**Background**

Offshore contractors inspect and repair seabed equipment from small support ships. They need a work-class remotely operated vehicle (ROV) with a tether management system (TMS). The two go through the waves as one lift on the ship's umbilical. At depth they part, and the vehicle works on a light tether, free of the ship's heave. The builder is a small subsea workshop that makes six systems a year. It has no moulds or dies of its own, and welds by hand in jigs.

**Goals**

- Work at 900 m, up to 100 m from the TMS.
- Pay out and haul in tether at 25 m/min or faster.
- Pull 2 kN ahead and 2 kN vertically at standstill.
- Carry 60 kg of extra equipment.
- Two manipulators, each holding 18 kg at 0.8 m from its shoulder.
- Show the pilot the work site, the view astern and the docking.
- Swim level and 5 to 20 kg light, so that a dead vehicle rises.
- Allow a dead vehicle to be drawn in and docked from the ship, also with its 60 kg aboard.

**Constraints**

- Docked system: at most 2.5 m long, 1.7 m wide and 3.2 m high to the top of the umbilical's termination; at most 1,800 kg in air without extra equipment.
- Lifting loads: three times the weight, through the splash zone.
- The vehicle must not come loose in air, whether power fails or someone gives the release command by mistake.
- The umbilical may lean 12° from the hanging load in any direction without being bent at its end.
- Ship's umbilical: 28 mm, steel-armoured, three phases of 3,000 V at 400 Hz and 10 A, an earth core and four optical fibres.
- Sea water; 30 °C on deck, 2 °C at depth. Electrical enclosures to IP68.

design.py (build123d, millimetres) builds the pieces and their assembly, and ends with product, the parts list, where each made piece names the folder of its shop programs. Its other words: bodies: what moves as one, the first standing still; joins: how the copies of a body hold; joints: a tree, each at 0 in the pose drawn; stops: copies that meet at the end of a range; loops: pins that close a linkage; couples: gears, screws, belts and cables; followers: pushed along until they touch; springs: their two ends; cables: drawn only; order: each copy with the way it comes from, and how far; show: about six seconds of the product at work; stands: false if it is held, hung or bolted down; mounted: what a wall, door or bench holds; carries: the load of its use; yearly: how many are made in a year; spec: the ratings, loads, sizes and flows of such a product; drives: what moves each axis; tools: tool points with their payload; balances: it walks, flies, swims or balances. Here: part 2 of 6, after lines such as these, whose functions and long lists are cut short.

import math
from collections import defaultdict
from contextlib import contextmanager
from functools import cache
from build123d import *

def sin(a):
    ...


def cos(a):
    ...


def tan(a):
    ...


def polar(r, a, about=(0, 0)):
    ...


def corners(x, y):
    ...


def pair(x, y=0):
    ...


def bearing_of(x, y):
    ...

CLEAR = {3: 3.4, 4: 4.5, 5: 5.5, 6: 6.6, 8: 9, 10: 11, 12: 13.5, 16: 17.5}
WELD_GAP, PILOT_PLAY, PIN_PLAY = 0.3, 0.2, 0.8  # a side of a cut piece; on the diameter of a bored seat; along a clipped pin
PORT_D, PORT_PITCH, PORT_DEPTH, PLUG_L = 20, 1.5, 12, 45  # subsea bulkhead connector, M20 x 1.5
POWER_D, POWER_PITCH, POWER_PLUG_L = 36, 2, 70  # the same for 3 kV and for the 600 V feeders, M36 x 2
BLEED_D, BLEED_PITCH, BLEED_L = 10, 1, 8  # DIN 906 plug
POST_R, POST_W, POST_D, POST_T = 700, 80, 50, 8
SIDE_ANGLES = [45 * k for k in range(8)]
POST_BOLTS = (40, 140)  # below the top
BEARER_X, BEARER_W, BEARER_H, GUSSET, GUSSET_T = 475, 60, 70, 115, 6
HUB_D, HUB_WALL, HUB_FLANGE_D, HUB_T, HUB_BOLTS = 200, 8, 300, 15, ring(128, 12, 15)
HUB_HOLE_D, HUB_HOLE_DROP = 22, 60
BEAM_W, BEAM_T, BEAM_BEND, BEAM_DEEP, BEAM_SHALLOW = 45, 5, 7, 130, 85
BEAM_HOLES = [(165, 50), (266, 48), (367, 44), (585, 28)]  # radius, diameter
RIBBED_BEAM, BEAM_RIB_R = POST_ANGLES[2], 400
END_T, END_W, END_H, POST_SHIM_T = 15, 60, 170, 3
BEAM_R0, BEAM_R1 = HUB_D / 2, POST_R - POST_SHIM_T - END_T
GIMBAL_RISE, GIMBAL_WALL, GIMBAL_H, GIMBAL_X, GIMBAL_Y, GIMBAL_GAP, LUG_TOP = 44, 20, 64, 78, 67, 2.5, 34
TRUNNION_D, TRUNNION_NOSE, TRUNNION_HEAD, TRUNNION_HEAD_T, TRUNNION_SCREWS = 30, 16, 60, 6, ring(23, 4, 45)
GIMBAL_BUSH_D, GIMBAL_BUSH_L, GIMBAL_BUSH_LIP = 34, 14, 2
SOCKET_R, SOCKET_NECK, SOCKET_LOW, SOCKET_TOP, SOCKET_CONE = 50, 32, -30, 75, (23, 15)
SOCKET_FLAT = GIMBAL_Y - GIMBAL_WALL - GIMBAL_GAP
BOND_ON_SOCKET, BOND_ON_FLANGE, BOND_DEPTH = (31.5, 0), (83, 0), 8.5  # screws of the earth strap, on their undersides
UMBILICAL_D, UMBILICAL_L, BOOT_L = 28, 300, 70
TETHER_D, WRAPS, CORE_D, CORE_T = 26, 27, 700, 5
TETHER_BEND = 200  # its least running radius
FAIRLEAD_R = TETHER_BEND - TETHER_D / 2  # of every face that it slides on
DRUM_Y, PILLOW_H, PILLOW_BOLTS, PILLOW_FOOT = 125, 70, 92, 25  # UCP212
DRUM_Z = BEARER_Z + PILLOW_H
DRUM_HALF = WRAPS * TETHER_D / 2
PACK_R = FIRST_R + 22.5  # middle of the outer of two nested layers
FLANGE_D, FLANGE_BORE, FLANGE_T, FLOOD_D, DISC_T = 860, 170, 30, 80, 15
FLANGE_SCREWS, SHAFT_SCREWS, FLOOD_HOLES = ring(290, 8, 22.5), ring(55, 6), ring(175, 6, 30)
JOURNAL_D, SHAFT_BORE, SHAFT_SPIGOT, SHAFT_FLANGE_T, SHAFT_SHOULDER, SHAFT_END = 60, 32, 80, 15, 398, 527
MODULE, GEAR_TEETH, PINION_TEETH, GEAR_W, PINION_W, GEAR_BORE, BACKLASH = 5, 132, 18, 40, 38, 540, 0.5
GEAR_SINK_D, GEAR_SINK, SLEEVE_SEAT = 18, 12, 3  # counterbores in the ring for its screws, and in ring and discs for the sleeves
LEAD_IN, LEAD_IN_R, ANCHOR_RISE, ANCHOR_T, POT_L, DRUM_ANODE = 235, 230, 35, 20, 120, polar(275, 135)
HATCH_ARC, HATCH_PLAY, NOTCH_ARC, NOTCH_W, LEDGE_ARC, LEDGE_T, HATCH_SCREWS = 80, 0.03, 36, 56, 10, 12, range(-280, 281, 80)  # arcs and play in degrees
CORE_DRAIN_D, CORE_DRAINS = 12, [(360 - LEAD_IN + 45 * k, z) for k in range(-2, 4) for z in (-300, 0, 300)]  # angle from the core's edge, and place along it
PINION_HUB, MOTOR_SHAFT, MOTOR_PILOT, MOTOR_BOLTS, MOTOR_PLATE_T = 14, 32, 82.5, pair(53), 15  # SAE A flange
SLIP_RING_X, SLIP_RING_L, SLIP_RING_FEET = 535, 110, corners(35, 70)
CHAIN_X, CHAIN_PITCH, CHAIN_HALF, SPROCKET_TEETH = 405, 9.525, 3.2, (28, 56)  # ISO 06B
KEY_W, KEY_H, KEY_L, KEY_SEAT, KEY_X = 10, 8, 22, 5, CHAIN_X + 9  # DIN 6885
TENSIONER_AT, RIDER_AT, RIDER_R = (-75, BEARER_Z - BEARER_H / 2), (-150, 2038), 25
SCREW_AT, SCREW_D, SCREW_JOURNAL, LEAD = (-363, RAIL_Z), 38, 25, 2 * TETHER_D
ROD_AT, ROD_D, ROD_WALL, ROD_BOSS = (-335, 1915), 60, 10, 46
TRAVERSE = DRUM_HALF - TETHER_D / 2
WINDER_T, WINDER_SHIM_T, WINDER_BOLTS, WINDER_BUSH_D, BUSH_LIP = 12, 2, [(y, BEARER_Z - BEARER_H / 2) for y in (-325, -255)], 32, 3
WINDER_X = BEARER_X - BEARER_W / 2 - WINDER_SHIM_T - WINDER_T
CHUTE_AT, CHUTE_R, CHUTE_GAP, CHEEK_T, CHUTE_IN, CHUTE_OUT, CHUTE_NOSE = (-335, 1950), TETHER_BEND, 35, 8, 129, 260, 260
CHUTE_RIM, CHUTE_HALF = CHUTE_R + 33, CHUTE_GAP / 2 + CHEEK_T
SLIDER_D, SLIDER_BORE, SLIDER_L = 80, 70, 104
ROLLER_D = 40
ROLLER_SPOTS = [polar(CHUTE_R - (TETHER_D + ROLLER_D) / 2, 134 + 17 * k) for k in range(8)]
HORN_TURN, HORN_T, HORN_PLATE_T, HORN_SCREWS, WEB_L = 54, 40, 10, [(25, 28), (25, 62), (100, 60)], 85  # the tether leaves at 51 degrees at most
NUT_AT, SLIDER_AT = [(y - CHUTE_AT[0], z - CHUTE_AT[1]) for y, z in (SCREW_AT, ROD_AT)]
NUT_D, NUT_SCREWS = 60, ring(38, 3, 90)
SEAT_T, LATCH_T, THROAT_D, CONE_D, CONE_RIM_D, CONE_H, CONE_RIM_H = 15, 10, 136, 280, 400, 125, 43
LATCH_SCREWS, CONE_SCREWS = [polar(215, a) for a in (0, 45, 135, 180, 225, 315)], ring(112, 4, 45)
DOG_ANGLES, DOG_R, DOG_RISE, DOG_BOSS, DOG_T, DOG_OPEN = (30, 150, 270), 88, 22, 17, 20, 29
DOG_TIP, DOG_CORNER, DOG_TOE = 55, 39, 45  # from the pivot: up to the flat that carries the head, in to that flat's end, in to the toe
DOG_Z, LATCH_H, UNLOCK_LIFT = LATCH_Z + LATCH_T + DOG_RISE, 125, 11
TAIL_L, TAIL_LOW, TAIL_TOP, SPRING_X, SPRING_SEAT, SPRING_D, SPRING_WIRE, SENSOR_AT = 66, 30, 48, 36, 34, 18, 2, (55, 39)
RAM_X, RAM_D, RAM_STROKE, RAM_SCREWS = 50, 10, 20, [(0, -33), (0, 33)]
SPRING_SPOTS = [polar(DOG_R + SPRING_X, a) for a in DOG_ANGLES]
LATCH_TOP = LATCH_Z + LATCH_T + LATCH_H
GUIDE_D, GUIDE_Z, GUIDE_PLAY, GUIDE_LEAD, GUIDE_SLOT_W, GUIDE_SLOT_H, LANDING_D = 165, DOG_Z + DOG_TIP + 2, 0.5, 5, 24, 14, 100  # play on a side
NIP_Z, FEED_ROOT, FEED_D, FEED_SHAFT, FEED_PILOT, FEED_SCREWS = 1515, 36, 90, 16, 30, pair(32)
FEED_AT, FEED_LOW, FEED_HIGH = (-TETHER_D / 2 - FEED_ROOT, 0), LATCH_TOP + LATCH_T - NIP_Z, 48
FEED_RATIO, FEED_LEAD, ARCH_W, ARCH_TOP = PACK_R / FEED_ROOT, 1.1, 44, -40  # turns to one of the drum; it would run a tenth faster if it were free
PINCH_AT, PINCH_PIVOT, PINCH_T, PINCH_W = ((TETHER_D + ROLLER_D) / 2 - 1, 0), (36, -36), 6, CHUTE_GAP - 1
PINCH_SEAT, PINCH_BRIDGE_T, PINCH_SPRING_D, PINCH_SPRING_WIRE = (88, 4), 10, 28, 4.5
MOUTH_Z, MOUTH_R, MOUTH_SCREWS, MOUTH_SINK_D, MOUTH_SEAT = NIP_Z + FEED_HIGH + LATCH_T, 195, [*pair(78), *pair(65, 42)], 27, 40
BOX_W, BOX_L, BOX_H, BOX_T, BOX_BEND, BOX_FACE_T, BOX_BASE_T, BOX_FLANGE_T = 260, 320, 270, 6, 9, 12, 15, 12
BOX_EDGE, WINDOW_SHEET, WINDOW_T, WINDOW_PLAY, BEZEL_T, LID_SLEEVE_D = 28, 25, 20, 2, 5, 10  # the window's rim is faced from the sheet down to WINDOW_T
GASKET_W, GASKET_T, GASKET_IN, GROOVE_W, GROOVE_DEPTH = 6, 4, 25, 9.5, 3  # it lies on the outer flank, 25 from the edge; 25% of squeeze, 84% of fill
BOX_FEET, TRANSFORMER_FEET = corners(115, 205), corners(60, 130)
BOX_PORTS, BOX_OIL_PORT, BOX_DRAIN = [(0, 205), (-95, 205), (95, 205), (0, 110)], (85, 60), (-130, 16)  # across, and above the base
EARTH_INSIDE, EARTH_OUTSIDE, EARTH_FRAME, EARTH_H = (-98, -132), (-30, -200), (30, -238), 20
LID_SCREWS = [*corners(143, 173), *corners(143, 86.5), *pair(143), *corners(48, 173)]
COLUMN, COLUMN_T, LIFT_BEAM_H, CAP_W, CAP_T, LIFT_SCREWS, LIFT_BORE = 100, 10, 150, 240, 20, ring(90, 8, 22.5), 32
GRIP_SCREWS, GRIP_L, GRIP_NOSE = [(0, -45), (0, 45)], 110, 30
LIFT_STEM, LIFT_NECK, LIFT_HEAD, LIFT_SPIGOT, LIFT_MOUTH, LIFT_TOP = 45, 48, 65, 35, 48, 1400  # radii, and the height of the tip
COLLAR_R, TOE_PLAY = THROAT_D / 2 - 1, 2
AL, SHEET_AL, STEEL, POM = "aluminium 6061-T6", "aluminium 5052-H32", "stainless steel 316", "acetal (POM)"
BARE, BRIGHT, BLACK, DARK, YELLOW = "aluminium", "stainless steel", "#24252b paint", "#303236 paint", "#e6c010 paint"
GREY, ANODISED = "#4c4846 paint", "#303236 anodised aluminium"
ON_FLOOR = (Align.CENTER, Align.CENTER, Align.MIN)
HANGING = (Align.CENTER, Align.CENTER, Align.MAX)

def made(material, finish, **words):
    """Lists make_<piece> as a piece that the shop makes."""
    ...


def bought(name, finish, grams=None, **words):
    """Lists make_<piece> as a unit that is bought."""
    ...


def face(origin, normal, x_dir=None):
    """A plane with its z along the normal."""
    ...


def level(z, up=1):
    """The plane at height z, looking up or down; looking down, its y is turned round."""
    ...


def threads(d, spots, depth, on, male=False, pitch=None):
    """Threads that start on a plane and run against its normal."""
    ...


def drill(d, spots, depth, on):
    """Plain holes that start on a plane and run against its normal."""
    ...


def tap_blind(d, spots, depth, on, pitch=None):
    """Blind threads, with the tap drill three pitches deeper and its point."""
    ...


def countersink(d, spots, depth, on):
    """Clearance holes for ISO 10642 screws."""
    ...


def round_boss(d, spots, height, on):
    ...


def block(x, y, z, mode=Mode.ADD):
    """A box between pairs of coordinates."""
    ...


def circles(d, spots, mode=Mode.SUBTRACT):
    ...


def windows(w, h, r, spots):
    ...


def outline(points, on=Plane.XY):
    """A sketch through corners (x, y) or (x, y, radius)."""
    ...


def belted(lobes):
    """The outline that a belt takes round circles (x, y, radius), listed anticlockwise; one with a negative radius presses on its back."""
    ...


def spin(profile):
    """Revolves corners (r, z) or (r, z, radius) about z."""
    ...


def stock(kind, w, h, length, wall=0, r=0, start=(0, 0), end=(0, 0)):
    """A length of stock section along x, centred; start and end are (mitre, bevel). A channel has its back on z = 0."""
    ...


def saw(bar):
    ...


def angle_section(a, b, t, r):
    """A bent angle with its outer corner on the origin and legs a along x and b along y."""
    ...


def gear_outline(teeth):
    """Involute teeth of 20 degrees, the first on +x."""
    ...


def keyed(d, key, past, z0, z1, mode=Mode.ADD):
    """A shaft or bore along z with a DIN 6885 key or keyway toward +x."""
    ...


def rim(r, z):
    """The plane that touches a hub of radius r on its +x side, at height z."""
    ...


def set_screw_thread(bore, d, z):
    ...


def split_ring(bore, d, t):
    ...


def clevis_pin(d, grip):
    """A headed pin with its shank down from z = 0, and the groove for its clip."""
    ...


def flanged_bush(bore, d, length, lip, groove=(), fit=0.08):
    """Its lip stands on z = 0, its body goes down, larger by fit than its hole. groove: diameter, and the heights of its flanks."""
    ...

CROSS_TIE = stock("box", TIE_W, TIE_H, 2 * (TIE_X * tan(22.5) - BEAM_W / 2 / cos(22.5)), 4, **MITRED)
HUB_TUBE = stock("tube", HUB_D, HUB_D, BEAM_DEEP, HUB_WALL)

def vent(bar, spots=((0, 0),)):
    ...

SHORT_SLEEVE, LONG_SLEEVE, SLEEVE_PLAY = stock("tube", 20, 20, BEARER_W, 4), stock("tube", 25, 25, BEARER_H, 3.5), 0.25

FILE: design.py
# ======================================================================== top spider and gimbal

# The spider carries cage and vehicle through the splash zone at 3 g, so it is stainless.
BEAM_TAPER = bearing_of(BEAM_R1 - BEAM_R0, BEAM_DEEP - BEAM_SHALLOW)
BEAM_ROUND = BEAM_BEND + BEAM_T
BEAM_WEB = [(BEAM_R0, -BEAM_ROUND), (BEAM_R0, BEAM_ROUND / cos(BEAM_TAPER) - BEAM_DEEP), (BEAM_R1, BEAM_ROUND / cos(BEAM_TAPER) - BEAM_SHALLOW), (BEAM_R1, -BEAM_ROUND)]
BEAM_SPOTS = [((r, (tan(BEAM_TAPER) * (r - BEAM_R0) - BEAM_DEEP) / 2), d) for r, d in BEAM_HOLES]
BEAM_LOWER_L = math.dist(BEAM_WEB[1], BEAM_WEB[2]) - 2


def radial_beam(hand):
    """A tapered channel. The web's outer face lies on z = 0 with its top edge on y = 0; the flanges stand toward hand * z."""
    flange = angle_section(BEAM_ROUND + 1, BEAM_W, BEAM_T, BEAM_BEND)
    with BuildPart() as part:
        with BuildSketch():
            add(outline(BEAM_WEB))
            for spot, d in BEAM_SPOTS:
                circles(d, [spot])
        extrude(amount=hand * BEAM_T)
        upper = outline([(-p[0], hand * p[1], *p[2:]) for p in flange], face((BEAM_R0, 0, 0), (1, 0, 0)))
        extrude(upper, amount=BEAM_R1 - BEAM_R0, dir=(1, 0, 0))
        along = (cos(BEAM_TAPER), sin(BEAM_TAPER), 0)
        heel = face((*polar(BEAM_ROUND, BEAM_TAPER - 90, BEAM_WEB[1]), 0), along, (-along[1], along[0], 0))
        extrude(outline([(p[0], hand * p[1], *p[2:]) for p in flange], heel), amount=BEAM_LOWER_L, dir=along)
        block((BEAM_R0 - 5, BEAM_R0), (-BEAM_DEEP - 5, 5), (-BEAM_W, BEAM_W), Mode.SUBTRACT)
    return part.part


@made(STEEL, BRIGHT)
def make_left_beam():
    return radial_beam(1)


@made(STEEL, BRIGHT)
def make_right_beam():
    return radial_beam(-1)


@made(STEEL, BRIGHT)
def make_beam_rib():
    """It stands between the flanges of one beam, its corners cut back from the bends. From the top edge of the web's outer face."""
    foot = tan(BEAM_TAPER) * (BEAM_RIB_R + BEAM_T - BEAM_R0) + BEAM_T / cos(BEAM_TAPER) + WELD_GAP - BEAM_DEEP
    with BuildPart() as part:
        extrude(outline([(BEAM_T, -BEAM_ROUND), (BEAM_ROUND, -BEAM_T), (BEAM_W - BEAM_T, -BEAM_T), (BEAM_W - BEAM_T, foot), (BEAM_ROUND, foot), (BEAM_T, foot + BEAM_BEND)]), amount=BEAM_T)
    return part.part


@made(STEEL, BRIGHT)
def make_beam_end_plate():
    with BuildPart() as part:
        with BuildSketch():
            with Locations((0, -END_H / 2)):
                RectangleRounded(END_W, END_H, 4)
        extrude(amount=END_T)
        drill(12, [(0, -down) for down in POST_BOLTS], END_T, level(END_T))
    return part.part


@made(STEEL, BRIGHT)
def make_cross_tie():
    with BuildPart() as part:
        saw(CROSS_TIE)
        vent(CROSS_TIE)
    return part.part


@made(STEEL, BRIGHT)
def make_hub_tube():
    with BuildPart() as part:
        saw(HUB_TUBE)
        for a in SIDE_ANGLES:
            drill(HUB_HOLE_D, [(0, 0)], 2 * HUB_WALL, face((BEAM_DEEP / 2 - HUB_HOLE_DROP, *polar(HUB_D / 2, a)), (0, *polar(1, a))))
    return part.part


@bought("rubber grommet for a hole of 22 and a cable of 14", "black rubber", 6, material="rubber EPDM")
def make_grommet():
    r, inside = HUB_HOLE_D / 2, -HUB_WALL - 1
    with BuildPart() as part:
        spin([(7.5, 2), (r + 3, 2), (r + 3, 0), (r, 0), (r, inside), (r + 1, inside), (r, inside - 3), (7.5, inside - 3)])
    return part.part


CORE_AT, CORE_TIES = (POST_R + 15, POST_W / 2 + 7.5), (1450, 1750, 2090, 2380)  # the umbilical's core on the near post


@bought("cable tie 7.6 x 370", "black plastic", 4, material="PA6", flexible=True)
def make_cable_tie():
    lobes = [(POST_R, -POST_W / 2, 0.02), (POST_R + POST_D, -POST_W / 2, 0.02), (POST_R + POST_D, POST_W / 2, 0.02), (*CORE_AT, 7.2), (POST_R, POST_W / 2, 0.02)]
    with BuildPart() as part:
        extrude(belted([(x, y, r + 1.5) for x, y, r in lobes]), amount=3.8, both=True)
        extrude(belted(lobes), amount=3.8, both=True, mode=Mode.SUBTRACT)
    return part.part


@made(POM, "white plastic")
def make_post_shim():
    """Parts stainless from aluminium. Its thickness is picked, from 1 to 6, to fill the gap that the two weldments leave"""
    with BuildPart() as part:
        with BuildSketch():
            with Locations((0, -END_H / 2)):
                RectangleRounded(END_W, END_H, 4)
            circles(CLEAR[12], [(0, -down) for down in POST_BOLTS])
        extrude(amount=POST_SHIM_T)
    return part.part


@made(STEEL, BRIGHT)
def make_hub_ring():
    with BuildPart() as part:
        with BuildSketch():
            Circle(HUB_FLANGE_D / 2)
            Circle(HUB_D / 2 - HUB_WALL, mode=Mode.SUBTRACT)
        extrude(amount=HUB_T)
        drill(12, HUB_BOLTS, HUB_T, level(HUB_T))
    return part.part


@made(STEEL, BRIGHT)
def make_hub_foot_ring():
    with BuildPart() as part:
        with BuildSketch():
            Circle(HUB_D / 2 + 25)
            Circle(HUB_D / 2 - HUB_WALL - 8, mode=Mode.SUBTRACT)
        extrude(amount=HUB_WALL)
    return part.part


@made(STEEL, BRIGHT)
def make_hub_flange():
    with BuildPart() as part:
        with BuildSketch():
            Circle(HUB_FLANGE_D / 2)
            windows(2 * GIMBAL_X - 8, 180, 45, [(0, 0)])
        extrude(amount=HUB_T)
        drill(CLEAR[12], HUB_BOLTS, HUB_T, level(HUB_T))
        tap_blind(6, [BOND_ON_FLANGE], BOND_DEPTH, level(0, -1))
    return part.part


HUB_WASHER_T = 2.5


@bought("ISO7089 M12", BRIGHT, material=STEEL)
def make_hub_washer():
    return sleeve(13, 24, HUB_WASHER_T)


def trunnion_seat(on):
    drill(TRUNNION_D, [(0, 0)], GIMBAL_WALL, on)
    tap_blind(6, TRUNNION_SCREWS, 12, on)


@made(STEEL, BRIGHT)
def make_gimbal_lug():
    with BuildPart() as part:
        extrude(outline([(-40, -GIMBAL_RISE), (40, -GIMBAL_RISE), (33, LUG_TOP, 30), (-33, LUG_TOP, 30)]), amount=GIMBAL_WALL)
        trunnion_seat(level(GIMBAL_WALL))
    return part.part


RING_FACES = [face((0, side * GIMBAL_Y, 0), (0, side, 0)) for side in (-1, 1)]
RING_ENDS = [face((side * GIMBAL_X, 0, 0), (side, 0, 0)) for side in (-1, 1)]
SOCKET_FACES = [face((0, side * SOCKET_FLAT, 0), (0, side, 0)) for side in (-1, 1)]


@made(STEEL, BRIGHT)
def make_gimbal_ring():
    """At 3 g the whole system bends it with 70 MPa beside the trunnions, a third of its proof stress."""
    with BuildPart() as part:
        with BuildSketch():
            RectangleRounded(2 * GIMBAL_X, 2 * GIMBAL_Y, 28)
            windows(2 * (GIMBAL_X - GIMBAL_WALL), 2 * (GIMBAL_Y - GIMBAL_WALL), 12, [(0, 0)])
        extrude(amount=GIMBAL_H / 2, both=True)
        for on, end in zip(RING_FACES, RING_ENDS):
            trunnion_seat(on)
            drill(GIMBAL_BUSH_D, [(0, 0)], GIMBAL_WALL, end)
    return part.part


@made(STEEL, BRIGHT)
def make_trunnion():
    r, head, end = TRUNNION_D / 2 - 0.02, TRUNNION_HEAD / 2, -GIMBAL_WALL - TRUNNION_NOSE
    with BuildPart() as part:
        spin([(0, TRUNNION_HEAD_T), (head - 1, TRUNNION_HEAD_T), (head, TRUNNION_HEAD_T - 1), (head, 0), (r, 0), (r, end + 1), (r - 1, end), (0, end)])
        drill(CLEAR[6], TRUNNION_SCREWS, TRUNNION_HEAD_T, level(TRUNNION_HEAD_T))
    return part.part


@bought("flanged fibre-composite plain bearing bush 30 x 34 x 16 with PTFE liner, for sea water, 140 MPa", "#3a3630 plastic", 8, material="phenolic laminate")
def make_gimbal_bush():
    with BuildPart() as part:
        flanged_bush(TRUNNION_D + 0.1, GIMBAL_BUSH_D, GIMBAL_BUSH_L, GIMBAL_BUSH_LIP)
    return part.part


@made(STEEL, BRIGHT)
def make_umbilical_socket():
    low, shoulder = math.sqrt(SOCKET_R**2 - SOCKET_LOW**2), math.sqrt(SOCKET_R**2 - SOCKET_NECK**2)
    with BuildPart() as part:
        with BuildSketch(Plane.XZ):
            with BuildLine():
                Polyline((low, SOCKET_LOW), (SOCKET_CONE[0], SOCKET_LOW), (SOCKET_CONE[1], SOCKET_TOP), (SOCKET_NECK - 3, SOCKET_TOP), (SOCKET_NECK, SOCKET_TOP - 3), (SOCKET_NECK, shoulder))
                ThreePointArc((SOCKET_NECK, shoulder), (SOCKET_R, 0), (low, SOCKET_LOW))
            make_face()
        revolve(axis=Axis.Z)
        for side, on in zip((-1, 1), SOCKET_FACES):
            block((-30, 30), (side * SOCKET_FLAT, side * (SOCKET_R + 1)), (-30, 30), Mode.SUBTRACT)
            drill(GIMBAL_BUSH_D, [(0, 0)], GIMBAL_BUSH_L + 1, on)
        tap_blind(6, [BOND_ON_SOCKET], BOND_DEPTH, level(SOCKET_LOW, -1))
    return part.part


@bought("steel-armoured umbilical 28 mm, 3 x 3 kV, earth core and 4 fibres, its armour potted to a cone and bonded to an earth tail", "#1c1c1e plastic", 1500, material=STEEL)
def make_umbilical():
    with BuildPart() as part:
        spin([(0, SOCKET_LOW), (SOCKET_CONE[0] - 0.03, SOCKET_LOW), (SOCKET_CONE[1] - 0.03, SOCKET_TOP), (UMBILICAL_D / 2, SOCKET_TOP), (UMBILICAL_D / 2, UMBILICAL_L), (0, UMBILICAL_L)])
    return part.part


@bought("split bend restrictor clamp for 28 mm cable", "#2c2622 plastic", 250, material="TPU")
def make_umbilical_boot():
    r = UMBILICAL_D / 2
    with BuildPart() as part:
        spin([(r, 0), (24, 0), (24, 18), (30, 20), (30, 48), (22, 52), (17, BOOT_L), (r, BOOT_L)])
        round_boss(12, corners(22, 8), 60, face((0, -30, 34), (0, 1, 0)))
    return part.part


# ======================================================================== drum

# The screws clamp through metal sleeves, which sit in discs and gear ring as dowels and centre the flanges
FLANGE_SLEEVE, GEAR_SLEEVE = (stock("tube", 20, 20, FLANGE_T + seats * SLEEVE_SEAT, 4) for seats in (1, 2))
# Rolled pieces of the core: outer radius, thickness, half width, arc. The hatch runs the whole width, and lies under the tether
CORE_SHELL = (CORE_D / 2, CORE_T, DRUM_HALF, 360 - HATCH_ARC)
HATCH_SHELL = (CORE_D / 2, CORE_T, DRUM_HALF - 1, HATCH_ARC - 2 * HATCH_PLAY)
LEDGE_SHELL = (CORE_D / 2 - CORE_T, LEDGE_T, DRUM_HALF - DISC_T, LEDGE_ARC)
HATCH_ROWS = [a - HATCH_PLAY for a in (LEDGE_ARC / 4, HATCH_ARC - LEDGE_ARC / 4)]


def shell(r, t, half, arc):
    """Part of a tube about z, anticlockwise from +x."""
    revolve(outline([(r - t, -half), (r, -half), (r, half), (r - t, half)], Plane.XZ), Axis.Z, arc)


def on_shell(r, angle):
    """The plane that touches it from outside, with x along the axis."""
    return face((*polar(r, angle), 0), (*polar(1, angle), 0), (0, 0, 1))


@made(SHEET_AL, BARE)
def make_drum_core():
    """The sea drains from it between the wraps. One row of holes lies at the bottom when the vehicle is docked."""
    with BuildPart() as part:
        shell(*CORE_SHELL)
        for angle, z in CORE_DRAINS:
            drill(CORE_DRAIN_D, [(z, 0)], CORE_T + 1, on_shell(CORE_D / 2, angle))
    return part.part


@made(SHEET_AL, BARE)
def make_drum_hatch():
    """It opens 380 x 670. Its long edges butt on the core's, which takes the squeeze of the wraps off its screws; the tether is laid in its notch."""
    r, t, half, arc = HATCH_SHELL
    with BuildPart() as part:
        shell(*HATCH_SHELL)
        with BuildSketch(Plane.XZ.rotated((0, 0, arc - NOTCH_ARC))):
            with Locations((r, -half)):
                Rectangle(4 * t, 2 * NOTCH_W)
        revolve(axis=Axis.Z, revolution_arc=NOTCH_ARC + 1, mode=Mode.SUBTRACT)
        for angle in HATCH_ROWS:
            countersink(6, [(z, 0) for z in HATCH_SCREWS], t + 1, on_shell(r, angle))
    return part.part


@made(SHEET_AL, BARE)
def make_hatch_ledge():
    r, t, _, arc = LEDGE_SHELL
    with BuildPart() as part:
        shell(*LEDGE_SHELL)
        drill(6, [(z, 0) for z in HATCH_SCREWS], t + 1, on_shell(r, 0.75 * arc))
    return part.part


@made(AL, BARE)
def make_drum_disc():
    with BuildPart() as part:
        with BuildSketch():
            Circle(CORE_D / 2 - CORE_T - 0.1)  # the core is strapped shut round the discs for welding
            Circle((SHAFT_SPIGOT + PILOT_PLAY) / 2, mode=Mode.SUBTRACT)
            circles(130, FLOOD_HOLES)
        extrude(amount=-DISC_T)
        drill(10, [*FLANGE_SCREWS, *SHAFT_SCREWS, DRUM_ANODE], DISC_T, level(0))
        drill(FLANGE_SLEEVE["w"] + SLEEVE_PLAY, FLANGE_SCREWS, SLEEVE_SEAT, level(0))
    return part.part


@made(AL, BARE)
def make_anchor_plate():
    """About the tether, which is laid into its fork with the grip already potted. It stands inside the drum on a disc"""
    with BuildPart() as part:
        with BuildSketch():
            add(outline([(-75, -ANCHOR_RISE), (75, -ANCHOR_RISE), (65, 38, 15), (-65, 38, 15)]))
            Circle(LIFT_BORE / 2, mode=Mode.SUBTRACT)
            Rectangle(LIFT_BORE, 40, align=(Align.CENTER, Align.MIN), mode=Mode.SUBTRACT)
        extrude(amount=ANCHOR_T)
        drill(CLEAR[8], [spot[::-1] for spot in GRIP_SCREWS], ANCHOR_T, level(ANCHOR_T))
    return part.part


@bought("oil-filled rotating junction box 76 x 120 for 3 x 3 kV and 3 fibres, its case on the earth core, with M36x2 port and sealed M36x2 spigot", BRIGHT, 1700, material=STEEL,
        threads=threads(POWER_D, [(0, 0)], 16, level(0), True, POWER_PITCH) + threads(POWER_D, [(0, 0)], 16, level(POT_L), False, POWER_PITCH))
def make_drum_junction():
    with BuildPart() as part:
        spin([(0, -16), (POWER_D / 2, -16), (POWER_D / 2, 0), (38, 0), (38, POT_L, 5), (0, POT_L)])
        drill(POWER_D, [(0, 0)], 16, level(POT_L))
    return part.part


@made("HDPE", "#d9d5c8 plastic")
def make_drum_flange():
    with BuildPart() as part:
        with BuildSketch():
            Circle(FLANGE_D / 2)
            Circle(FLANGE_BORE / 2, mode=Mode.SUBTRACT)
            circles(FLOOD_D, FLOOD_HOLES)
        extrude(amount=FLANGE_T)
        drill(FLANGE_SLEEVE["w"] + SLEEVE_PLAY, FLANGE_SCREWS, FLANGE_T, level(FLANGE_T))
    return part.part


@made(AL, BARE)
def make_flange_sleeve():
    with BuildPart() as part:
        saw(FLANGE_SLEEVE)
    return part.part


@made(STEEL, BRIGHT)
def make_gear_sleeve():
    with BuildPart() as part:
        saw(GEAR_SLEEVE)
    return part.part


@made("phosphor bronze", "#78887c weathered bronze")
def make_gear_ring():
    """It runs on a stainless pinion, with the sea as its lubricant. Its teeth bend with 55 MPa under the vehicle's thrust,
    65 when the brake slips and 120 at the motor's stall."""
    with BuildPart() as part:
        extrude(gear_outline(GEAR_TEETH), amount=GEAR_W)
        drill(GEAR_BORE, [(0, 0)], GEAR_W, level(GEAR_W))
        drill(CLEAR[10], FLANGE_SCREWS, GEAR_W, level(GEAR_W))
        drill(GEAR_SINK_D, FLANGE_SCREWS, GEAR_SINK, level(GEAR_W))
        drill(GEAR_SLEEVE["w"] + SLEEVE_PLAY, FLANGE_SCREWS, SLEEVE_SEAT, level(0, -1))
    return part.part


PINION_KEY, PINION_HUB_R, PINION_LOCK = (10, MOTOR_SHAFT / 2 + 3.3), 32, 4.5


@made(STEEL, BRIGHT)
def make_pinion():
    with BuildPart() as part:
        extrude(gear_outline(PINION_TEETH), amount=PINION_W)
        Cylinder(PINION_HUB_R, PINION_HUB, align=HANGING)
        keyed(MOTOR_SHAFT, *PINION_KEY, -PINION_HUB, PINION_W, Mode.SUBTRACT)
        drill(6, [(0, 0)], PINION_HUB_R - PINION_KEY[1] + 1, rim(PINION_HUB_R, -PINION_LOCK))
    return part.part


def key_floor(d, z):
    """The floor of a keyseat in the +y side of a shaft along z."""
    return face((0, d / 2 - KEY_SEAT, z), (0, 1, 0), (0, 0, 1))


def key_form(on, mode=Mode.ADD):
    with BuildSketch() as flat:
        SlotOverall(KEY_L, KEY_W)
    extrude(on * flat.sketch, amount=KEY_H, mode=mode)


@bought(f"stainless parallel key DIN 6885 A {KEY_W} x {KEY_H} x {KEY_L}", BRIGHT, 12, material=STEEL)
def make_sprocket_key():
    with BuildPart() as part:
        key_form(Plane.XY)
    return part.part


SHAFT_INSIDE = level(-10, -1)


@made(STEEL, BRIGHT)
def make_stub_shaft():
    """From the face of the drum's disc."""
    r, bore, shoulder, end = JOURNAL_D / 2 - 0.01, SHAFT_BORE / 2, SHAFT_SHOULDER - DRUM_HALF, SHAFT_END - DRUM_HALF
    with BuildPart() as part:
        spin([(bore, -10), (SHAFT_SPIGOT / 2 - 1, -10), (SHAFT_SPIGOT / 2, -9), (SHAFT_SPIGOT / 2, 0), (69, 0), (70, 1), (70, SHAFT_FLANGE_T - 1), (69, SHAFT_FLANGE_T),
              (35, SHAFT_FLANGE_T, 5), (35, shoulder), (r, shoulder), (r, end - 1), (r - 1, end), (bore, end)])
        drill(CLEAR[10], SHAFT_SCREWS, SHAFT_FLANGE_T, level(SHAFT_FLANGE_T))
        tap_blind(POWER_D, [(0, 0)], 20, SHAFT_INSIDE, POWER_PITCH)
        key_form(key_floor(JOURNAL_D, KEY_X - DRUM_HALF), Mode.SUBTRACT)
    return part.part


PILLOW, COLLAR_Z = "stainless pillow block bearing UCP212, 60 mm, sealed, self-aligning, with set screw collar", 27


@bought(PILLOW, "#a9b5a4 paint", 4200, material=STEEL)
def make_pillow_block():
    """x points down, z along the shaft."""
    with BuildPart() as part:
        block((PILLOW_H - PILLOW_FOOT, PILLOW_H), (-120, 120), (-35, 35))
        block((0, PILLOW_H), (-66, 66), (-22, 22))
        Cylinder(68, 44)
        Hole(40.1)
        drill(CLEAR[16], pair(PILLOW_BOLTS), PILLOW_FOOT, face((PILLOW_H, 0, 0), (1, 0, 0)))
    return part.part


@bought(PILLOW, BRIGHT, 900, material=STEEL, threads=set_screw_thread(JOURNAL_D, 80, COLLAR_Z))
def make_pillow_insert():
    with BuildPart() as part:
        Cylinder(40, 65)
        Hole(JOURNAL_D / 2)
        drill(6, [(0, 0)], 20, rim(40, COLLAR_Z))
    return part.part


@bought("neutrally buoyant ROV tether 26 mm, 127 m, aramid, 3 x 3 kV 10 A, earth core and 3 fibres, bend radius 200", "#dcb410 plastic", 72000, material="TPU")
def make_tether_coil():
    """Both layers as one solid."""
    r, edge = TETHER_D / 2, PACK_R + 2
    with BuildPart() as part:
        with BuildSketch(Plane.XZ):
            with BuildLine():
                Polyline((edge, -DRUM_HALF), (CORE_D / 2, -DRUM_HALF), (CORE_D / 2, DRUM_HALF), (edge, DRUM_HALF))
                for k in range(WRAPS):
                    z = -DRUM_HALF + k * TETHER_D
                    ThreePointArc((edge, z), (PACK_R + r, z + r), (edge, z + TETHER_D))
            make_face()
        revolve(axis=Axis.Z)
    return part.part


DRUM_MOTOR, DRUM_MOTOR_L = "hydraulic orbital motor 250 cm3 140 bar, SAE A flange, with spring-applied brake of 250 N m, its shuttle valve and a multi-turn absolute encoder", 190


def flanged_motor(d, length, pilot, pilot_l, bolts, bolt_d, flange_t, shaft):
    """Its flange bears on z = 0; the body lies below."""
    with BuildPart() as part:
        extrude(belted([(*bolts[0], bolt_d * 1.1), (0, 0, d / 2 + 2)]), amount=-flange_t)
        extrude(belted([(*bolts[1], bolt_d * 1.1), (0, 0, d / 2 + 2)]), amount=-flange_t)
        neck = bolts[1][0] - bolt_d
        spin([(0, pilot_l), (pilot / 2, pilot_l), (pilot / 2, -1), (neck, -1), (neck, -0.45 * length), (d / 2, -0.5 * length), (d / 2, -length, 4), (0, -length)])
        drill(CLEAR[bolt_d], bolts, flange_t, level(0))
        drill(shaft + 0.2, [(0, 0)], 30 + pilot_l, level(pilot_l))
    return part.part


@bought(DRUM_MOTOR, BRIGHT, 9500, material=STEEL)
def make_drum_motor():
    return flanged_motor(86, DRUM_MOTOR_L, MOTOR_PILOT, 8, MOTOR_BOLTS, 12, 15, MOTOR_SHAFT)


PINION_Z = BEARER_X - BEARER_W / 2 - DRUM_HALF - FLANGE_T - PINION_W - 2  # back of its teeth, from the motor's flange


@bought(DRUM_MOTOR, BRIGHT, 600, material=STEEL)
def make_drum_motor_shaft():
    with BuildPart() as part:
        round_boss(MOTOR_SHAFT - 0.02, [(0, 0)], PINION_Z + 30, level(-30))
        keyed(MOTOR_SHAFT - 0.02, PINION_KEY[0] - 0.04, PINION_KEY[1] - 0.3, PINION_Z - PINION_HUB, PINION_Z + PINION_W - 1)
    return part.part


SLIP_RING, COUPLING_Z = "oil-filled slip ring 3 x 3.3 kV 20 A with earth ring, fibre-optic rotary joint and sealed flexible drive collar, 60 rpm", SHAFT_END - SLIP_RING_X - 9


@bought(SLIP_RING, "#4a4440 paint", 6000, material=STEEL)
def make_slip_ring_stator():
    """x points down, z along the shaft."""
    with BuildPart() as part:
        Cylinder(55, SLIP_RING_L, align=ON_FLOOR)
        block((0, PILLOW_H), (-35, 35), (10, SLIP_RING_L - 10))
        block((PILLOW_H - 10, PILLOW_H), (-85, 85), (5, SLIP_RING_L - 5))
        drill(50.2, [(0, 0)], 60, level(0, -1))
        drill(CLEAR[8], [(y, SLIP_RING_L / 2 + x) for x, y in SLIP_RING_FEET], 10, face((PILLOW_H, 0, 0), (1, 0, 0)))
    return part.part


@bought(SLIP_RING, BRIGHT, 1300, material=STEEL, threads=set_screw_thread(JOURNAL_D, 80, COUPLING_Z))
def make_slip_ring_rotor():
    end = SHAFT_END - SLIP_RING_X
    with BuildPart() as part:
        spin([(0, 60), (25, 60), (25, -1), (40, -1), (40, end - 17), (JOURNAL_D / 2, end - 17), (JOURNAL_D / 2, end), (0, end)])
        drill(6, [(0, 0)], 20, rim(40, COUPLING_Z))
    return part.part


SPROCKET_R, SPROCKET_SCREW_Z = [CHAIN_PITCH / 2 / sin(180 / teeth) for teeth in SPROCKET_TEETH], 14


def sprocket(pitch_r, bore, hub):
    """Drawn to the root of its teeth."""
    root, z0 = pitch_r - CHAIN_HALF, SHAFT_SHOULDER - CHAIN_X
    with BuildPart() as part:
        spin([(bore / 2, z0), (hub / 2, z0), (hub / 2, -2.6), (root, -2.6), (root, 2.6), (hub / 2, 2.6), (hub / 2, 22), (bore / 2, 22)])
        drill(6, [(0, 0)], hub / 2, rim(hub / 2, SPROCKET_SCREW_Z))
        block((-KEY_W / 2 - 0.02, KEY_W / 2 + 0.02), (0, bore / 2 + KEY_H - KEY_SEAT + 0.3), (z0, 22), Mode.SUBTRACT)
    return part.part


@bought("stainless sprocket 06B 28 teeth, bore 60 with keyway", BRIGHT, 400, material=STEEL, threads=set_screw_thread(JOURNAL_D, 74, SPROCKET_SCREW_Z))
def make_drum_sprocket():
    return sprocket(SPROCKET_R[0], JOURNAL_D, 74)

@bought("stainless sprocket 06B 56 teeth, bore 38 with keyway", BRIGHT, 1200, material=STEEL, threads=set_screw_thread(SCREW_D, 58, SPROCKET_SCREW_Z))
def make_screw_sprocket():
    return sprocket(SPROCKET_R[1], SCREW_D, 58)


@bought("stainless roller chain 06B, 148 links", BRIGHT, 570, material=STEEL)
def make_chain():
    """In the cage's y and z."""
    wheels = [*zip([(DRUM_Y, DRUM_Z), SCREW_AT], SPROCKET_R), (RIDER_AT, -RIDER_R - CHAIN_HALF)]
    with BuildPart() as part:
        extrude(belted([(*at, r + CHAIN_HALF) for at, r in wheels]), amount=5, both=True)
        extrude(belted([(*at, r - CHAIN_HALF) for at, r in wheels]), amount=5, both=True, mode=Mode.SUBTRACT)
    return part.part


@bought("stainless rubber-sprung chain tensioner with polyethylene rider for 06B, one M10 fixing", BRIGHT, 450, material=STEEL, threads=threads(10, [(0, 0)], 18, level(0)))
def make_chain_tensioner():
    """It hangs from its mounting face on z = 0."""
    rider, chain_z = (RIDER_AT[0] - TENSIONER_AT[0], RIDER_AT[1] - TENSIONER_AT[1]), CHAIN_X - BEARER_X + BEARER_W / 2
    with BuildPart() as part:
        Cylinder(20, -chain_z - 12, align=HANGING)
        extrude(level(chain_z + 9) * belted([(0, 0, 18), (*rider, 14)]), amount=3, both=True)
        round_boss(2 * RIDER_R, [rider], 12, level(chain_z - 6))
        drill(10, [(0, 0)], 18, level(0))
    return part.part


# ======================================================================== level wind

# The return curves of a diamond screw need a fourth axis, so screw and nut are bought as a set.
DIAMOND = "self-reversing diamond lead screw 38 x 52 with bronze nut and swivelling pawl, stroke 676, 27 turns there and back"


@bought(DIAMOND, BRIGHT, 6300, material=STEEL)
def make_diamond_screw():
    r, root, body = SCREW_D / 2, SCREW_D / 2 - 4, WINDER_X - BUSH_LIP - 0.5
    high, span = (LEAD - 8) / 4, 180 * (LEAD - 8) / LEAD  # a land between grooves of 8; its flanks are flat
    with BuildPart() as land:
        revolve(outline([(root - 1, -LEAD), (r, -LEAD), (r, LEAD), (root - 1, LEAD)], Plane.XZ), Axis.Z, span - 8)
        for side in (-1, 1):
            split(bisect_by=Plane((0, 0, side * high), z_dir=(*polar(high / r / sin(span / 2), span / 2 + 90), side)), keep=Keep.BOTTOM)
        mirror(about=Plane.XZ)
    with BuildPart() as part:
        Cylinder(root, 2 * body, rotation=(0, 0, 90))
        with Locations(*[Pos(0, 0, -TRAVERSE + k * LEAD / 2) * Rot(0, 0, 180 * k) for k in range(1, round(4 * TRAVERSE / LEAD))]):
            add(land.part)
        for side in (-1, 1):
            round_boss(SCREW_D, [(0, 0)], body - TRAVERSE, level(side * TRAVERSE, side))
            round_boss(SCREW_JOURNAL, [(0, 0)], BUSH_LIP + WINDER_T - 0.5, level(side * body, side))
        key_form(key_floor(SCREW_D, KEY_X), Mode.SUBTRACT)
    return part.part


@bought(DIAMOND, "phosphor bronze", 1800, material="phosphor bronze")
def make_diamond_nut():
    r, bore = NUT_D / 2 - 0.1, SCREW_D / 2 + 0.1
    with BuildPart() as part:
        spin([(bore, -55), (r, -55), (r, CHUTE_HALF), (45, CHUTE_HALF), (45, CHUTE_HALF + 10), (r, CHUTE_HALF + 10), (r, 55), (bore, 55)])
        drill(CLEAR[6], NUT_SCREWS, 10, level(CHUTE_HALF + 10))
    return part.part


# It takes 1.8 times the tether's pull: 85 MPa under the vehicle's full thrust, 100 when the drum's brake slips, 185 at the motor's stall.
GUIDE_ROD = stock("tube", ROD_D, ROD_D, 2 * (WINDER_X + WINDER_T), ROD_WALL)


@made(STEEL, BRIGHT)
def make_guide_rod():
    with BuildPart() as part:
        saw(GUIDE_ROD)
    return part.part


WINDER_SPOTS = [(y - CHUTE_AT[0], z - CHUTE_AT[1]) for y, z in WINDER_BOLTS]


@made(AL, BARE)
def make_winder_plate():
    """In the cage's y and z, about the chute's centre."""
    with BuildPart() as part:
        extrude(belted([(*SLIDER_AT, ROD_BOSS), (*WINDER_SPOTS[1], 20), (*NUT_AT, 32)]), amount=WINDER_T)
        drill(ROD_D + PILOT_PLAY, [SLIDER_AT], WINDER_T, level(WINDER_T))
        drill(10, WINDER_SPOTS, WINDER_T, level(WINDER_T))
        drill(WINDER_BUSH_D, [NUT_AT], WINDER_T, level(WINDER_T))
        drill(6, [(0, 0)], ROD_BOSS, face((*polar(ROD_BOSS, 270, SLIDER_AT), WINDER_T / 2), (0, -1, 0)))
    return part.part


@made(SHEET_AL, BARE)
def make_winder_shim():
    """Its thickness is picked, from 0.5 to 4, to fill the gap to the welded bearer"""
    with BuildPart() as part:
        with BuildSketch():
            add(belted([(*spot, 18) for spot in WINDER_SPOTS]))
            circles(CLEAR[10], WINDER_SPOTS)
        extrude(amount=WINDER_SHIM_T)
    return part.part


@made(POM, "white plastic")
def make_winder_bush():
    with BuildPart() as part:
        flanged_bush(SCREW_JOURNAL + 0.2, WINDER_BUSH_D, WINDER_T, BUSH_LIP)
    return part.part


CARRIAGE_SLEEVE = stock("tube", SLIDER_D, SLIDER_D, SLIDER_L, (SLIDER_D - SLIDER_BORE) / 2)
BUSH_GROOVE, BUSH_CLIP_T = 67, 2.5  # DIN 471
BUSH_CLIP_Z = -SLIDER_L - 0.4 - BUSH_CLIP_T


@made(AL, BARE)
def make_carriage_sleeve():
    with BuildPart() as part:
        saw(CARRIAGE_SLEEVE)
    return part.part


@made(POM, "white plastic")
def make_carriage_bush():
    with BuildPart() as part:
        flanged_bush(ROD_D + 0.5, SLIDER_BORE, SLIDER_L + 7, BUSH_LIP, (BUSH_GROOVE, BUSH_CLIP_Z + BUSH_CLIP_T + 0.05, BUSH_CLIP_Z - 0.05), fit=-0.3)
    return part.part


@bought("circlip DIN 471 70 x 2.5", BRIGHT, 22, material="stainless spring steel 301", flexible=True)
def make_bush_circlip():
    return split_ring(BUSH_GROOVE, SLIDER_BORE + 9, BUSH_CLIP_T)


def on_chute(along, out):
    """A point beside the straight run from the chute's mouth toward the drum."""
    return polar(along, CHUTE_IN - 90, polar(CHUTE_R + out, CHUTE_IN))


def off_chute(along, out):
    """The same, from its lower end toward the bell mouth."""
    return polar(along, CHUTE_OUT + 90, polar(CHUTE_R + out, CHUTE_OUT))


HORN_BACK = -HORN_T / 2 - HORN_PLATE_T


@made(AL, BARE)
def make_chute_cheek():
    """In the cage's y and z, about the chute's centre."""
    with BuildPart() as part:
        with BuildSketch():
            with BuildLine():
                Polyline(polar(CHUTE_RIM, CHUTE_OUT), off_chute(0, HORN_BACK), off_chute(110, HORN_BACK), polar(40, 0, SLIDER_AT), NUT_AT,
                         on_chute(90, -30), on_chute(CHUTE_NOSE - 95, -30), on_chute(CHUTE_NOSE, 33), polar(CHUTE_RIM, CHUTE_IN))
                RadiusArc(polar(CHUTE_RIM, CHUTE_IN), polar(CHUTE_RIM, CHUTE_OUT), -CHUTE_RIM)
            make_face()
            add(belted([(*SLIDER_AT, 51), (*NUT_AT, 50)]))
            circles(NUT_D + 0.4, [NUT_AT])
            circles(SLIDER_D + SLEEVE_PLAY, [SLIDER_AT])
            circles(50, [polar(110, a) for a in (160, 196, 232)])
        extrude(amount=CHEEK_T)
        drill(10, ROLLER_SPOTS, CHEEK_T, level(CHEEK_T))
        drill(6, moved(NUT_SCREWS, NUT_AT), CHEEK_T, level(CHEEK_T))
    return part.part


@made(AL, BARE)
def make_chute_web():
    with BuildPart() as part:
        Box(WEB_L, CHUTE_GAP, CHEEK_T, align=HANGING)
    return part.part


HORN_KNEE = (FAIRLEAD_R * tan(HORN_TURN / 2) + 1, 0)
HORN_TIP = polar(HORN_KNEE[0] + 6, HORN_TURN, HORN_KNEE)
HORN_SPOTS = [(x, side * (CHUTE_GAP / 2 + y)) for x, y in HORN_SCREWS for side in (-1, 1)]


@made(AL, BARE)
def make_horn_plate():
    with BuildPart() as part:
        with BuildSketch():
            RectangleRounded(125, 195, 10, align=(Align.MIN, Align.CENTER))
        extrude(amount=HORN_PLATE_T)
        drill(8, HORN_SPOTS, HORN_PLATE_T, level(HORN_PLATE_T))
    return part.part


@made("HDPE", "black plastic")
def make_chute_horn():
    """x along the tether. A pair of them turns it from the carriage toward the cage's axis."""
    with BuildPart() as part:
        extrude(outline([(0, 0), (*HORN_KNEE, FAIRLEAD_R), (*HORN_TIP, 3), (0, HORN_TIP[1], 8)]), amount=HORN_T / 2, both=True)
        drill(CLEAR[8], HORN_SCREWS, HORN_T, level(HORN_T / 2))
    return part.part


@made(AL, BARE)
def make_chute_keeper():
    with BuildPart() as part:
        Box(50, CHUTE_GAP, CHEEK_T, align=HANGING)
    return part.part


def roller(gap):
    r, half = ROLLER_D / 2, gap / 2 - 0.5
    with BuildPart() as part:
        spin([(5.1, -half), (r - 1, -half), (r, 1 - half), (r, half - 1), (r - 1, half), (5.1, half)])
    return part.part


@made(POM, "white plastic")
def make_chute_roller():
    return roller(CHUTE_GAP)


@made(STEEL, BRIGHT)
def make_small_pin():
    with BuildPart() as part:
        clevis_pin(10, 2 * CHUTE_HALF)
    return part.part


# ======================================================================== feed unit

# It stands over the latch. Paying out, it pulls the tether off the drum; hauling in, it drags. So the run from the drum is always taut.
# Its motor's own reliefs hold it to 95 N of pull and 135 N of drag, under the nip's 170 N of traction: it follows the tether, and never skids on it.


@made(STEEL, BRIGHT)
def make_feed_cheek():
    with BuildPart() as part:
        block((-96, 96), (FEED_LOW, FEED_HIGH), (0, CHEEK_T))
        with BuildSketch():  # an arch for the bend stiffener
            with Locations((0, FEED_LOW)):
                SlotOverall(2 * (ARCH_TOP - FEED_LOW), ARCH_W, rotation=90)
        extrude(amount=CHEEK_T, mode=Mode.SUBTRACT)
        drill(FEED_PILOT + PILOT_PLAY, [FEED_AT], CHEEK_T, level(CHEEK_T))
        drill(6, moved(FEED_SCREWS, FEED_AT), CHEEK_T, level(CHEEK_T))
        drill(10, [PINCH_PIVOT], CHEEK_T, level(CHEEK_T))
    return part.part


@made(STEEL, BRIGHT)
def make_mouth_plate():
    with BuildPart() as part:
        with BuildSketch():
            Circle(102)
            Circle(30, mode=Mode.SUBTRACT)
        extrude(amount=LATCH_T)
        drill(8, MOUTH_SCREWS, LATCH_T, level(LATCH_T))
    return part.part


MOUTH_CENTRE = (TETHER_BEND, NIP_Z - MOUTH_Z)
MOUTH_PLAN = [(-175, -200), (175, -200), (175, -80, 30), (70, 68, 30), (-70, 68, 30), (-175, -80, 30)]


@made("HDPE", "black plastic")
def make_bell_mouth():
    """A trumpet whose curve runs into the nip, from wherever the carriage stands; it is cut away under the drum."""
    with BuildPart() as part:
        with BuildSketch(Plane.XZ):
            circles(2 * FAIRLEAD_R, [MOUTH_CENTRE], Mode.ADD)
            Rectangle(MOUTH_R, FAIRLEAD_R, align=Align.MIN, mode=Mode.INTERSECT)
        revolve(axis=Axis.Z)
        extrude(outline(MOUTH_PLAN), amount=FAIRLEAD_R, mode=Mode.INTERSECT)
        drill(MOUTH_SINK_D, MOUTH_SCREWS, FAIRLEAD_R - MOUTH_SEAT, level(FAIRLEAD_R))
        drill(CLEAR[8], MOUTH_SCREWS, MOUTH_SEAT, level(MOUTH_SEAT))
    return part.part


@bought("polyurethane pinch roller 40 x 21, 92 Shore A, with plain bearing 10", "#b8601c plastic", 35, material="TPU")
def make_pinch_roller():
    return roller(PINCH_W - 2 * PINCH_T)


PINCH_PIN_L = 32


@bought(f"ISO2338 10x{PINCH_PIN_L}", BRIGHT, material=STEEL)
def make_pinch_pin():
    with BuildPart() as part:
        Cylinder(5, PINCH_PIN_L, align=ON_FLOOR)
    return part.part


@made(AL, BARE)
def make_pinch_arm():
    (x, y), tail, end = PINCH_PIVOT, PINCH_SEAT[1] + PINCH_BRIDGE_T, PINCH_SEAT[0] + 16
    with BuildPart() as part:
        extrude(outline([(x - 11, y - 11, 9), (x + 11, y - 11, 9), (x + 28, tail, 5), (end, tail), (end, tail + 14, 4), (x - 18, tail + 14, 14)]), amount=PINCH_T)
        drill(10.1, [PINCH_PIVOT], PINCH_T, level(PINCH_T))
        drill(10, [PINCH_AT], PINCH_T, level(PINCH_T))
    return part.part


@made(AL, BARE)
def make_pinch_bridge():
    with BuildPart() as part:
        Box(32, PINCH_W, PINCH_BRIDGE_T, align=ON_FLOOR)
        Hole(5)
    return part.part


PINCH_SPRING_L, PINCH_SPRING_FREE, PINCH_SPRING_COILS = PINCH_SEAT[1] - FEED_LOW, 106, 12  # 390 N: 560 N at the nip, 170 N of traction when wet


@made("stainless steel 304", BRIGHT)
def make_pinch_spring():
    return sleeve(PINCH_SPRING_D - 2 * PINCH_SPRING_WIRE, PINCH_SPRING_D, PINCH_SPRING_L)


FEED_KEY, FEED_TAP_R = (5, FEED_SHAFT / 2 + 2.3), 24


@made(AL, ANODISED)
def make_feed_wheel():
    half, groove = CHUTE_GAP / 2 - 0.5, TETHER_D / 2 + 0.5
    with BuildPart() as part:
        Cylinder(FEED_D / 2, 2 * half)
        Torus(FEED_ROOT + groove, groove, mode=Mode.SUBTRACT)
        keyed(FEED_SHAFT, *FEED_KEY, -half, half, Mode.SUBTRACT)
        drill(8, [(0, 0)], FEED_D / 2 - FEED_TAP_R, rim(FEED_D / 2, 0))
        drill(6, [(0, 0)], FEED_TAP_R - FEED_SHAFT / 2, rim(FEED_TAP_R, 0))
    return part.part


FEED_MOTOR, FEED_MOTOR_L = "hydraulic orbital motor 8 cm3, two-bolt flange, with built-in cross-port relief valves set to 32 bar", 105


@bought(FEED_MOTOR, DARK, 1700, material=STEEL)
def make_feed_motor():
    return flanged_motor(54, FEED_MOTOR_L, FEED_PILOT, 4, FEED_SCREWS, 6, 8, FEED_SHAFT)


@bought(FEED_MOTOR, BRIGHT, 120, material=STEEL)
def make_feed_motor_shaft():
    with BuildPart() as part:
        round_boss(FEED_SHAFT - 0.02, [(0, 0)], CHEEK_T + 31, level(-30))
        keyed(FEED_SHAFT - 0.02, FEED_KEY[0] - 0.04, FEED_KEY[1] - 0.3, CHEEK_T + 1, CHEEK_T + CHUTE_GAP - 1)
    return part.part


# ======================================================================== latch


@made("HDPE", "white plastic")
def make_docking_cone():
    """It guides the lift point in, and is the tether's fairlead while the vehicle is out."""
    r, rim_r = CONE_D / 2, CONE_RIM_D / 2
    with BuildPart() as part:
        spin([(THROAT_D / 2, CONE_H), (r, CONE_H), (r, CONE_RIM_H), (rim_r, CONE_RIM_H), (rim_r, 0), (175, 0, 30), (91, 41, FAIRLEAD_R)])
        tap_blind(8, CONE_SCREWS, 22, level(CONE_H))
    return part.part


@made(STEEL, BRIGHT)
def make_latch_base():
    with BuildPart() as part:
        with BuildSketch():
            Circle(235)
            Circle(COLLAR_R + GUIDE_PLAY, mode=Mode.SUBTRACT)
            circles(CLEAR[12], LATCH_SCREWS)
        extrude(amount=LATCH_T)
        drill(8, SPRING_SPOTS, LATCH_T, level(LATCH_T))
    return part.part


GUIDE_H, LANDING_H, GUIDE_SEAT = LATCH_TOP - GUIDE_Z, LIFT_TOP + UNLOCK_LIFT - GUIDE_Z, GUIDE_D / 2 - 0.5


@made(STEEL, BRIGHT)
def make_latch_guide():
    """The head runs in it as the collar does in the base, 100 lower. The two take the vehicle's rocking as a couple (20 kN at 0.3 g) within half a degree,
    so the neck never reaches a dog. Its shoulder is the landing that ends the lift, and carries the cage on deck. The dogs' toes swing through its slots."""
    r, bore, spigot, top = GUIDE_D / 2, LIFT_HEAD + GUIDE_PLAY, LIFT_HEAD - WELD_GAP, GUIDE_H + LATCH_T - 1
    with BuildPart() as part:
        spin([(bore + GUIDE_LEAD, 0), (r, 0), (r, GUIDE_H), (spigot, GUIDE_H), (spigot, top - 1), (spigot - 1, top), (LANDING_D / 2, top),
              (LANDING_D / 2, LANDING_H, 2), (bore, LANDING_H), (bore, GUIDE_LEAD)])
        with PolarLocations(r, len(DOG_ANGLES)):
            Box(r, GUIDE_SLOT_W, GUIDE_SLOT_H, align=ON_FLOOR, mode=Mode.SUBTRACT)
    return part.part


@made(STEEL, BRIGHT)
def make_latch_cheek():
    """About the dog's pivot: x outward, y up."""
    with BuildPart() as part:
        block((THROAT_D / 2 + 2 - DOG_R, 165 - DOG_R), (-DOG_RISE, LATCH_H - DOG_RISE), (0, LATCH_T))
        block((-DOG_R, GUIDE_SEAT - DOG_R), (GUIDE_Z - DOG_Z, LATCH_H), (0, LATCH_T), Mode.SUBTRACT)
        drill(16, [(0, 0)], LATCH_T, level(LATCH_T))
        drill(12, [SENSOR_AT], LATCH_T, level(LATCH_T))
    return part.part


@made(STEEL, BRIGHT)
def make_latch_top():
    with BuildPart() as part:
        with BuildSketch():
            Circle(172)
            Circle(LIFT_HEAD, mode=Mode.SUBTRACT)
            circles(RAM_D + 2, [polar(DOG_R + RAM_X, a) for a in DOG_ANGLES])
        extrude(amount=LATCH_T)
        drill(6, [polar(y, a + 90, polar(DOG_R + RAM_X, a)) for a in DOG_ANGLES for _, y in RAM_SCREWS], LATCH_T, level(LATCH_T))
        drill(10, [(0, PINCH_SEAT[0])], LATCH_T, level(LATCH_T))
    return part.part


@made(STEEL, BRIGHT)
def make_latch_dog():
    """About its pivot: x outward, y up. The head rests on a flat inboard of the pivot, so the load draws the toe into its slot in the neck,
    and the dog opens only by lifting the vehicle 8.4. In air that takes 120 N m without friction; the ram gives 55."""
    reach, seat = math.hypot(DOG_CORNER, DOG_TIP), SPRING_D / 2 + 1
    toe = (-DOG_TOE, math.sqrt(reach**2 - DOG_TOE**2))
    with BuildPart() as part:
        with BuildSketch():
            with BuildLine():
                RadiusArc(toe, (-DOG_CORNER, DOG_TIP), reach)
                Polyline((-DOG_CORNER, DOG_TIP), (-14, DOG_TIP), (-4, TAIL_TOP), (TAIL_L, TAIL_TOP), (TAIL_L, TAIL_LOW), (SPRING_X + seat, TAIL_LOW), (SPRING_X + seat, SPRING_SEAT),
                         (SPRING_X - seat, SPRING_SEAT), (SPRING_X - seat, TAIL_LOW), (12, TAIL_LOW), polar(DOG_BOSS, 10))
                ThreePointArc(polar(DOG_BOSS, 10), (0, -DOG_BOSS), polar(DOG_BOSS, 212))
                Polyline(polar(DOG_BOSS, 212), (-DOG_TOE, toe[1] - 4), toe)
            make_face()
        extrude(amount=DOG_T / 2, both=True)
        Hole(8.05)
    return part.part


DOG_GRIP = DOG_T + 1 + 2 * LATCH_T


@made(STEEL, BRIGHT)
def make_dog_pin():
    with BuildPart() as part:
        clevis_pin(16, DOG_GRIP)
    return part.part


SPRING_L, SPRING_FREE, SPRING_COILS = DOG_RISE + SPRING_SEAT, 68, 11


@made("stainless steel 304", BRIGHT)
def make_dog_spring():
    with BuildPart() as part:
        Cylinder(SPRING_D / 2, SPRING_L, align=ON_FLOOR)
        Hole(SPRING_D / 2 - SPRING_WIRE)
    return part.part


LATCH_RAM, RAM_H = "single-acting spring-return stainless hydraulic cylinder, bore 10, stroke 20, 140 bar, flange mount", 65


@bought(LATCH_RAM, BRIGHT, 650, material=STEEL)
def make_latch_cylinder():
    with BuildPart() as part:
        with BuildSketch():
            SlotOverall(86, 34, rotation=90)
        extrude(amount=10)
        Cylinder(15, RAM_H, align=ON_FLOOR)
        drill(CLEAR[6], RAM_SCREWS, 10, level(10))
        drill(RAM_D + 0.1, [(0, 0)], 55, level(0, -1))
    return part.part


@bought(LATCH_RAM, BRIGHT, 70, material=STEEL)
def make_latch_ram():
    tip = DOG_Z + TAIL_TOP - LATCH_TOP - LATCH_T
    with BuildPart() as part:
        spin([(0, tip), (RAM_D / 2, tip, RAM_D / 2 - 0.5), (RAM_D / 2, 55), (0, 55)])
    return part.part


SENSOR_L = 40


@bought("subsea inductive proximity sensor M12x1, 24 V, range 4 mm", "#d8761c plastic", 60, material=STEEL, threads=threads(12, [(0, 0)], LATCH_T - 1, level(0), True, 1))
def make_dog_sensor():
    with BuildPart() as part:
        spin([(0, 1 - LATCH_T), (6, 1 - LATCH_T), (6, 0), (9, 0), (9, 5), (7, 5), (7, SENSOR_L), (0, SENSOR_L)])
    return part.part


# ======================================================================== transformer boxes

LID_W, LID_L = BOX_W + 2 * BOX_EDGE, BOX_L + 2 * BOX_EDGE


@made(AL, DARK)
def make_box_base():
    with BuildPart() as part:
        with BuildSketch():
            RectangleRounded(BOX_W + 20, 2 * BOX_FEET[0][1] + 36, 12)
        extrude(amount=BOX_BASE_T)
        drill(CLEAR[8], BOX_FEET, BOX_BASE_T, level(BOX_BASE_T))
        tap_blind(6, TRANSFORMER_FEET, 8, level(BOX_BASE_T))
    return part.part


EARTH_BOSS = stock("round", 20, 20, EARTH_H)


@made(AL, BARE)
def make_earth_boss():
    """Welded on and left unpainted. The tinned lug is bedded on it in contact paste, and sealed over."""
    with BuildPart() as part:
        saw(EARTH_BOSS)
        drill(8, [(0, 0)], EARTH_H, face((EARTH_H / 2, 0, 0), (1, 0, 0)))
    return part.part


@made(SHEET_AL, DARK)
def make_box_wall():
    x0, x1, y = BOX_FACE_T - BOX_W / 2, BOX_W / 2, BOX_L / 2
    half = [(x0, y), (x1, y, BOX_BEND + BOX_T)], [(x1 - BOX_T, y - BOX_T, BOX_BEND), (x0, y - BOX_T)]
    mirrored = lambda points: [(p[0], -p[1], *p[2:]) for p in points[::-1]]
    with BuildPart() as part:
        extrude(outline(half[0] + mirrored(half[0]) + mirrored(half[1]) + half[1]), amount=BOX_H)
    return part.part


@made(AL, DARK)
def make_box_face():
    with BuildPart() as part:
        block((-BOX_L / 2, BOX_L / 2), (0, BOX_H), (0, BOX_FACE_T))
        for d, spots in ((POWER_D, BOX_PORTS[:3]), (PORT_D, [BOX_PORTS[3], BOX_OIL_PORT]), (BLEED_D, [BOX_DRAIN])):
            drill(d, spots, BOX_FACE_T, level(BOX_FACE_T))
    return part.part


def lid_plate(t, hole, margin=None):
    with BuildPart() as part:
        with BuildSketch():
            RectangleRounded(LID_W, LID_L, 10)
            if margin:
                windows(LID_W - 2 * margin, LID_L - 2 * margin, 10, [(0, 0)])
        extrude(amount=t)
        drill(hole, LID_SCREWS, t, level(t))
    return part.part


def seal_ring(width):
    with BuildSketch() as flat:
        for inward, mode in ((0, Mode.ADD), (width, Mode.SUBTRACT)):
            RectangleRounded(LID_W - 2 * (GASKET_IN + inward), LID_L - 2 * (GASKET_IN + inward), 25 - inward, mode=mode)
    return flat.sketch
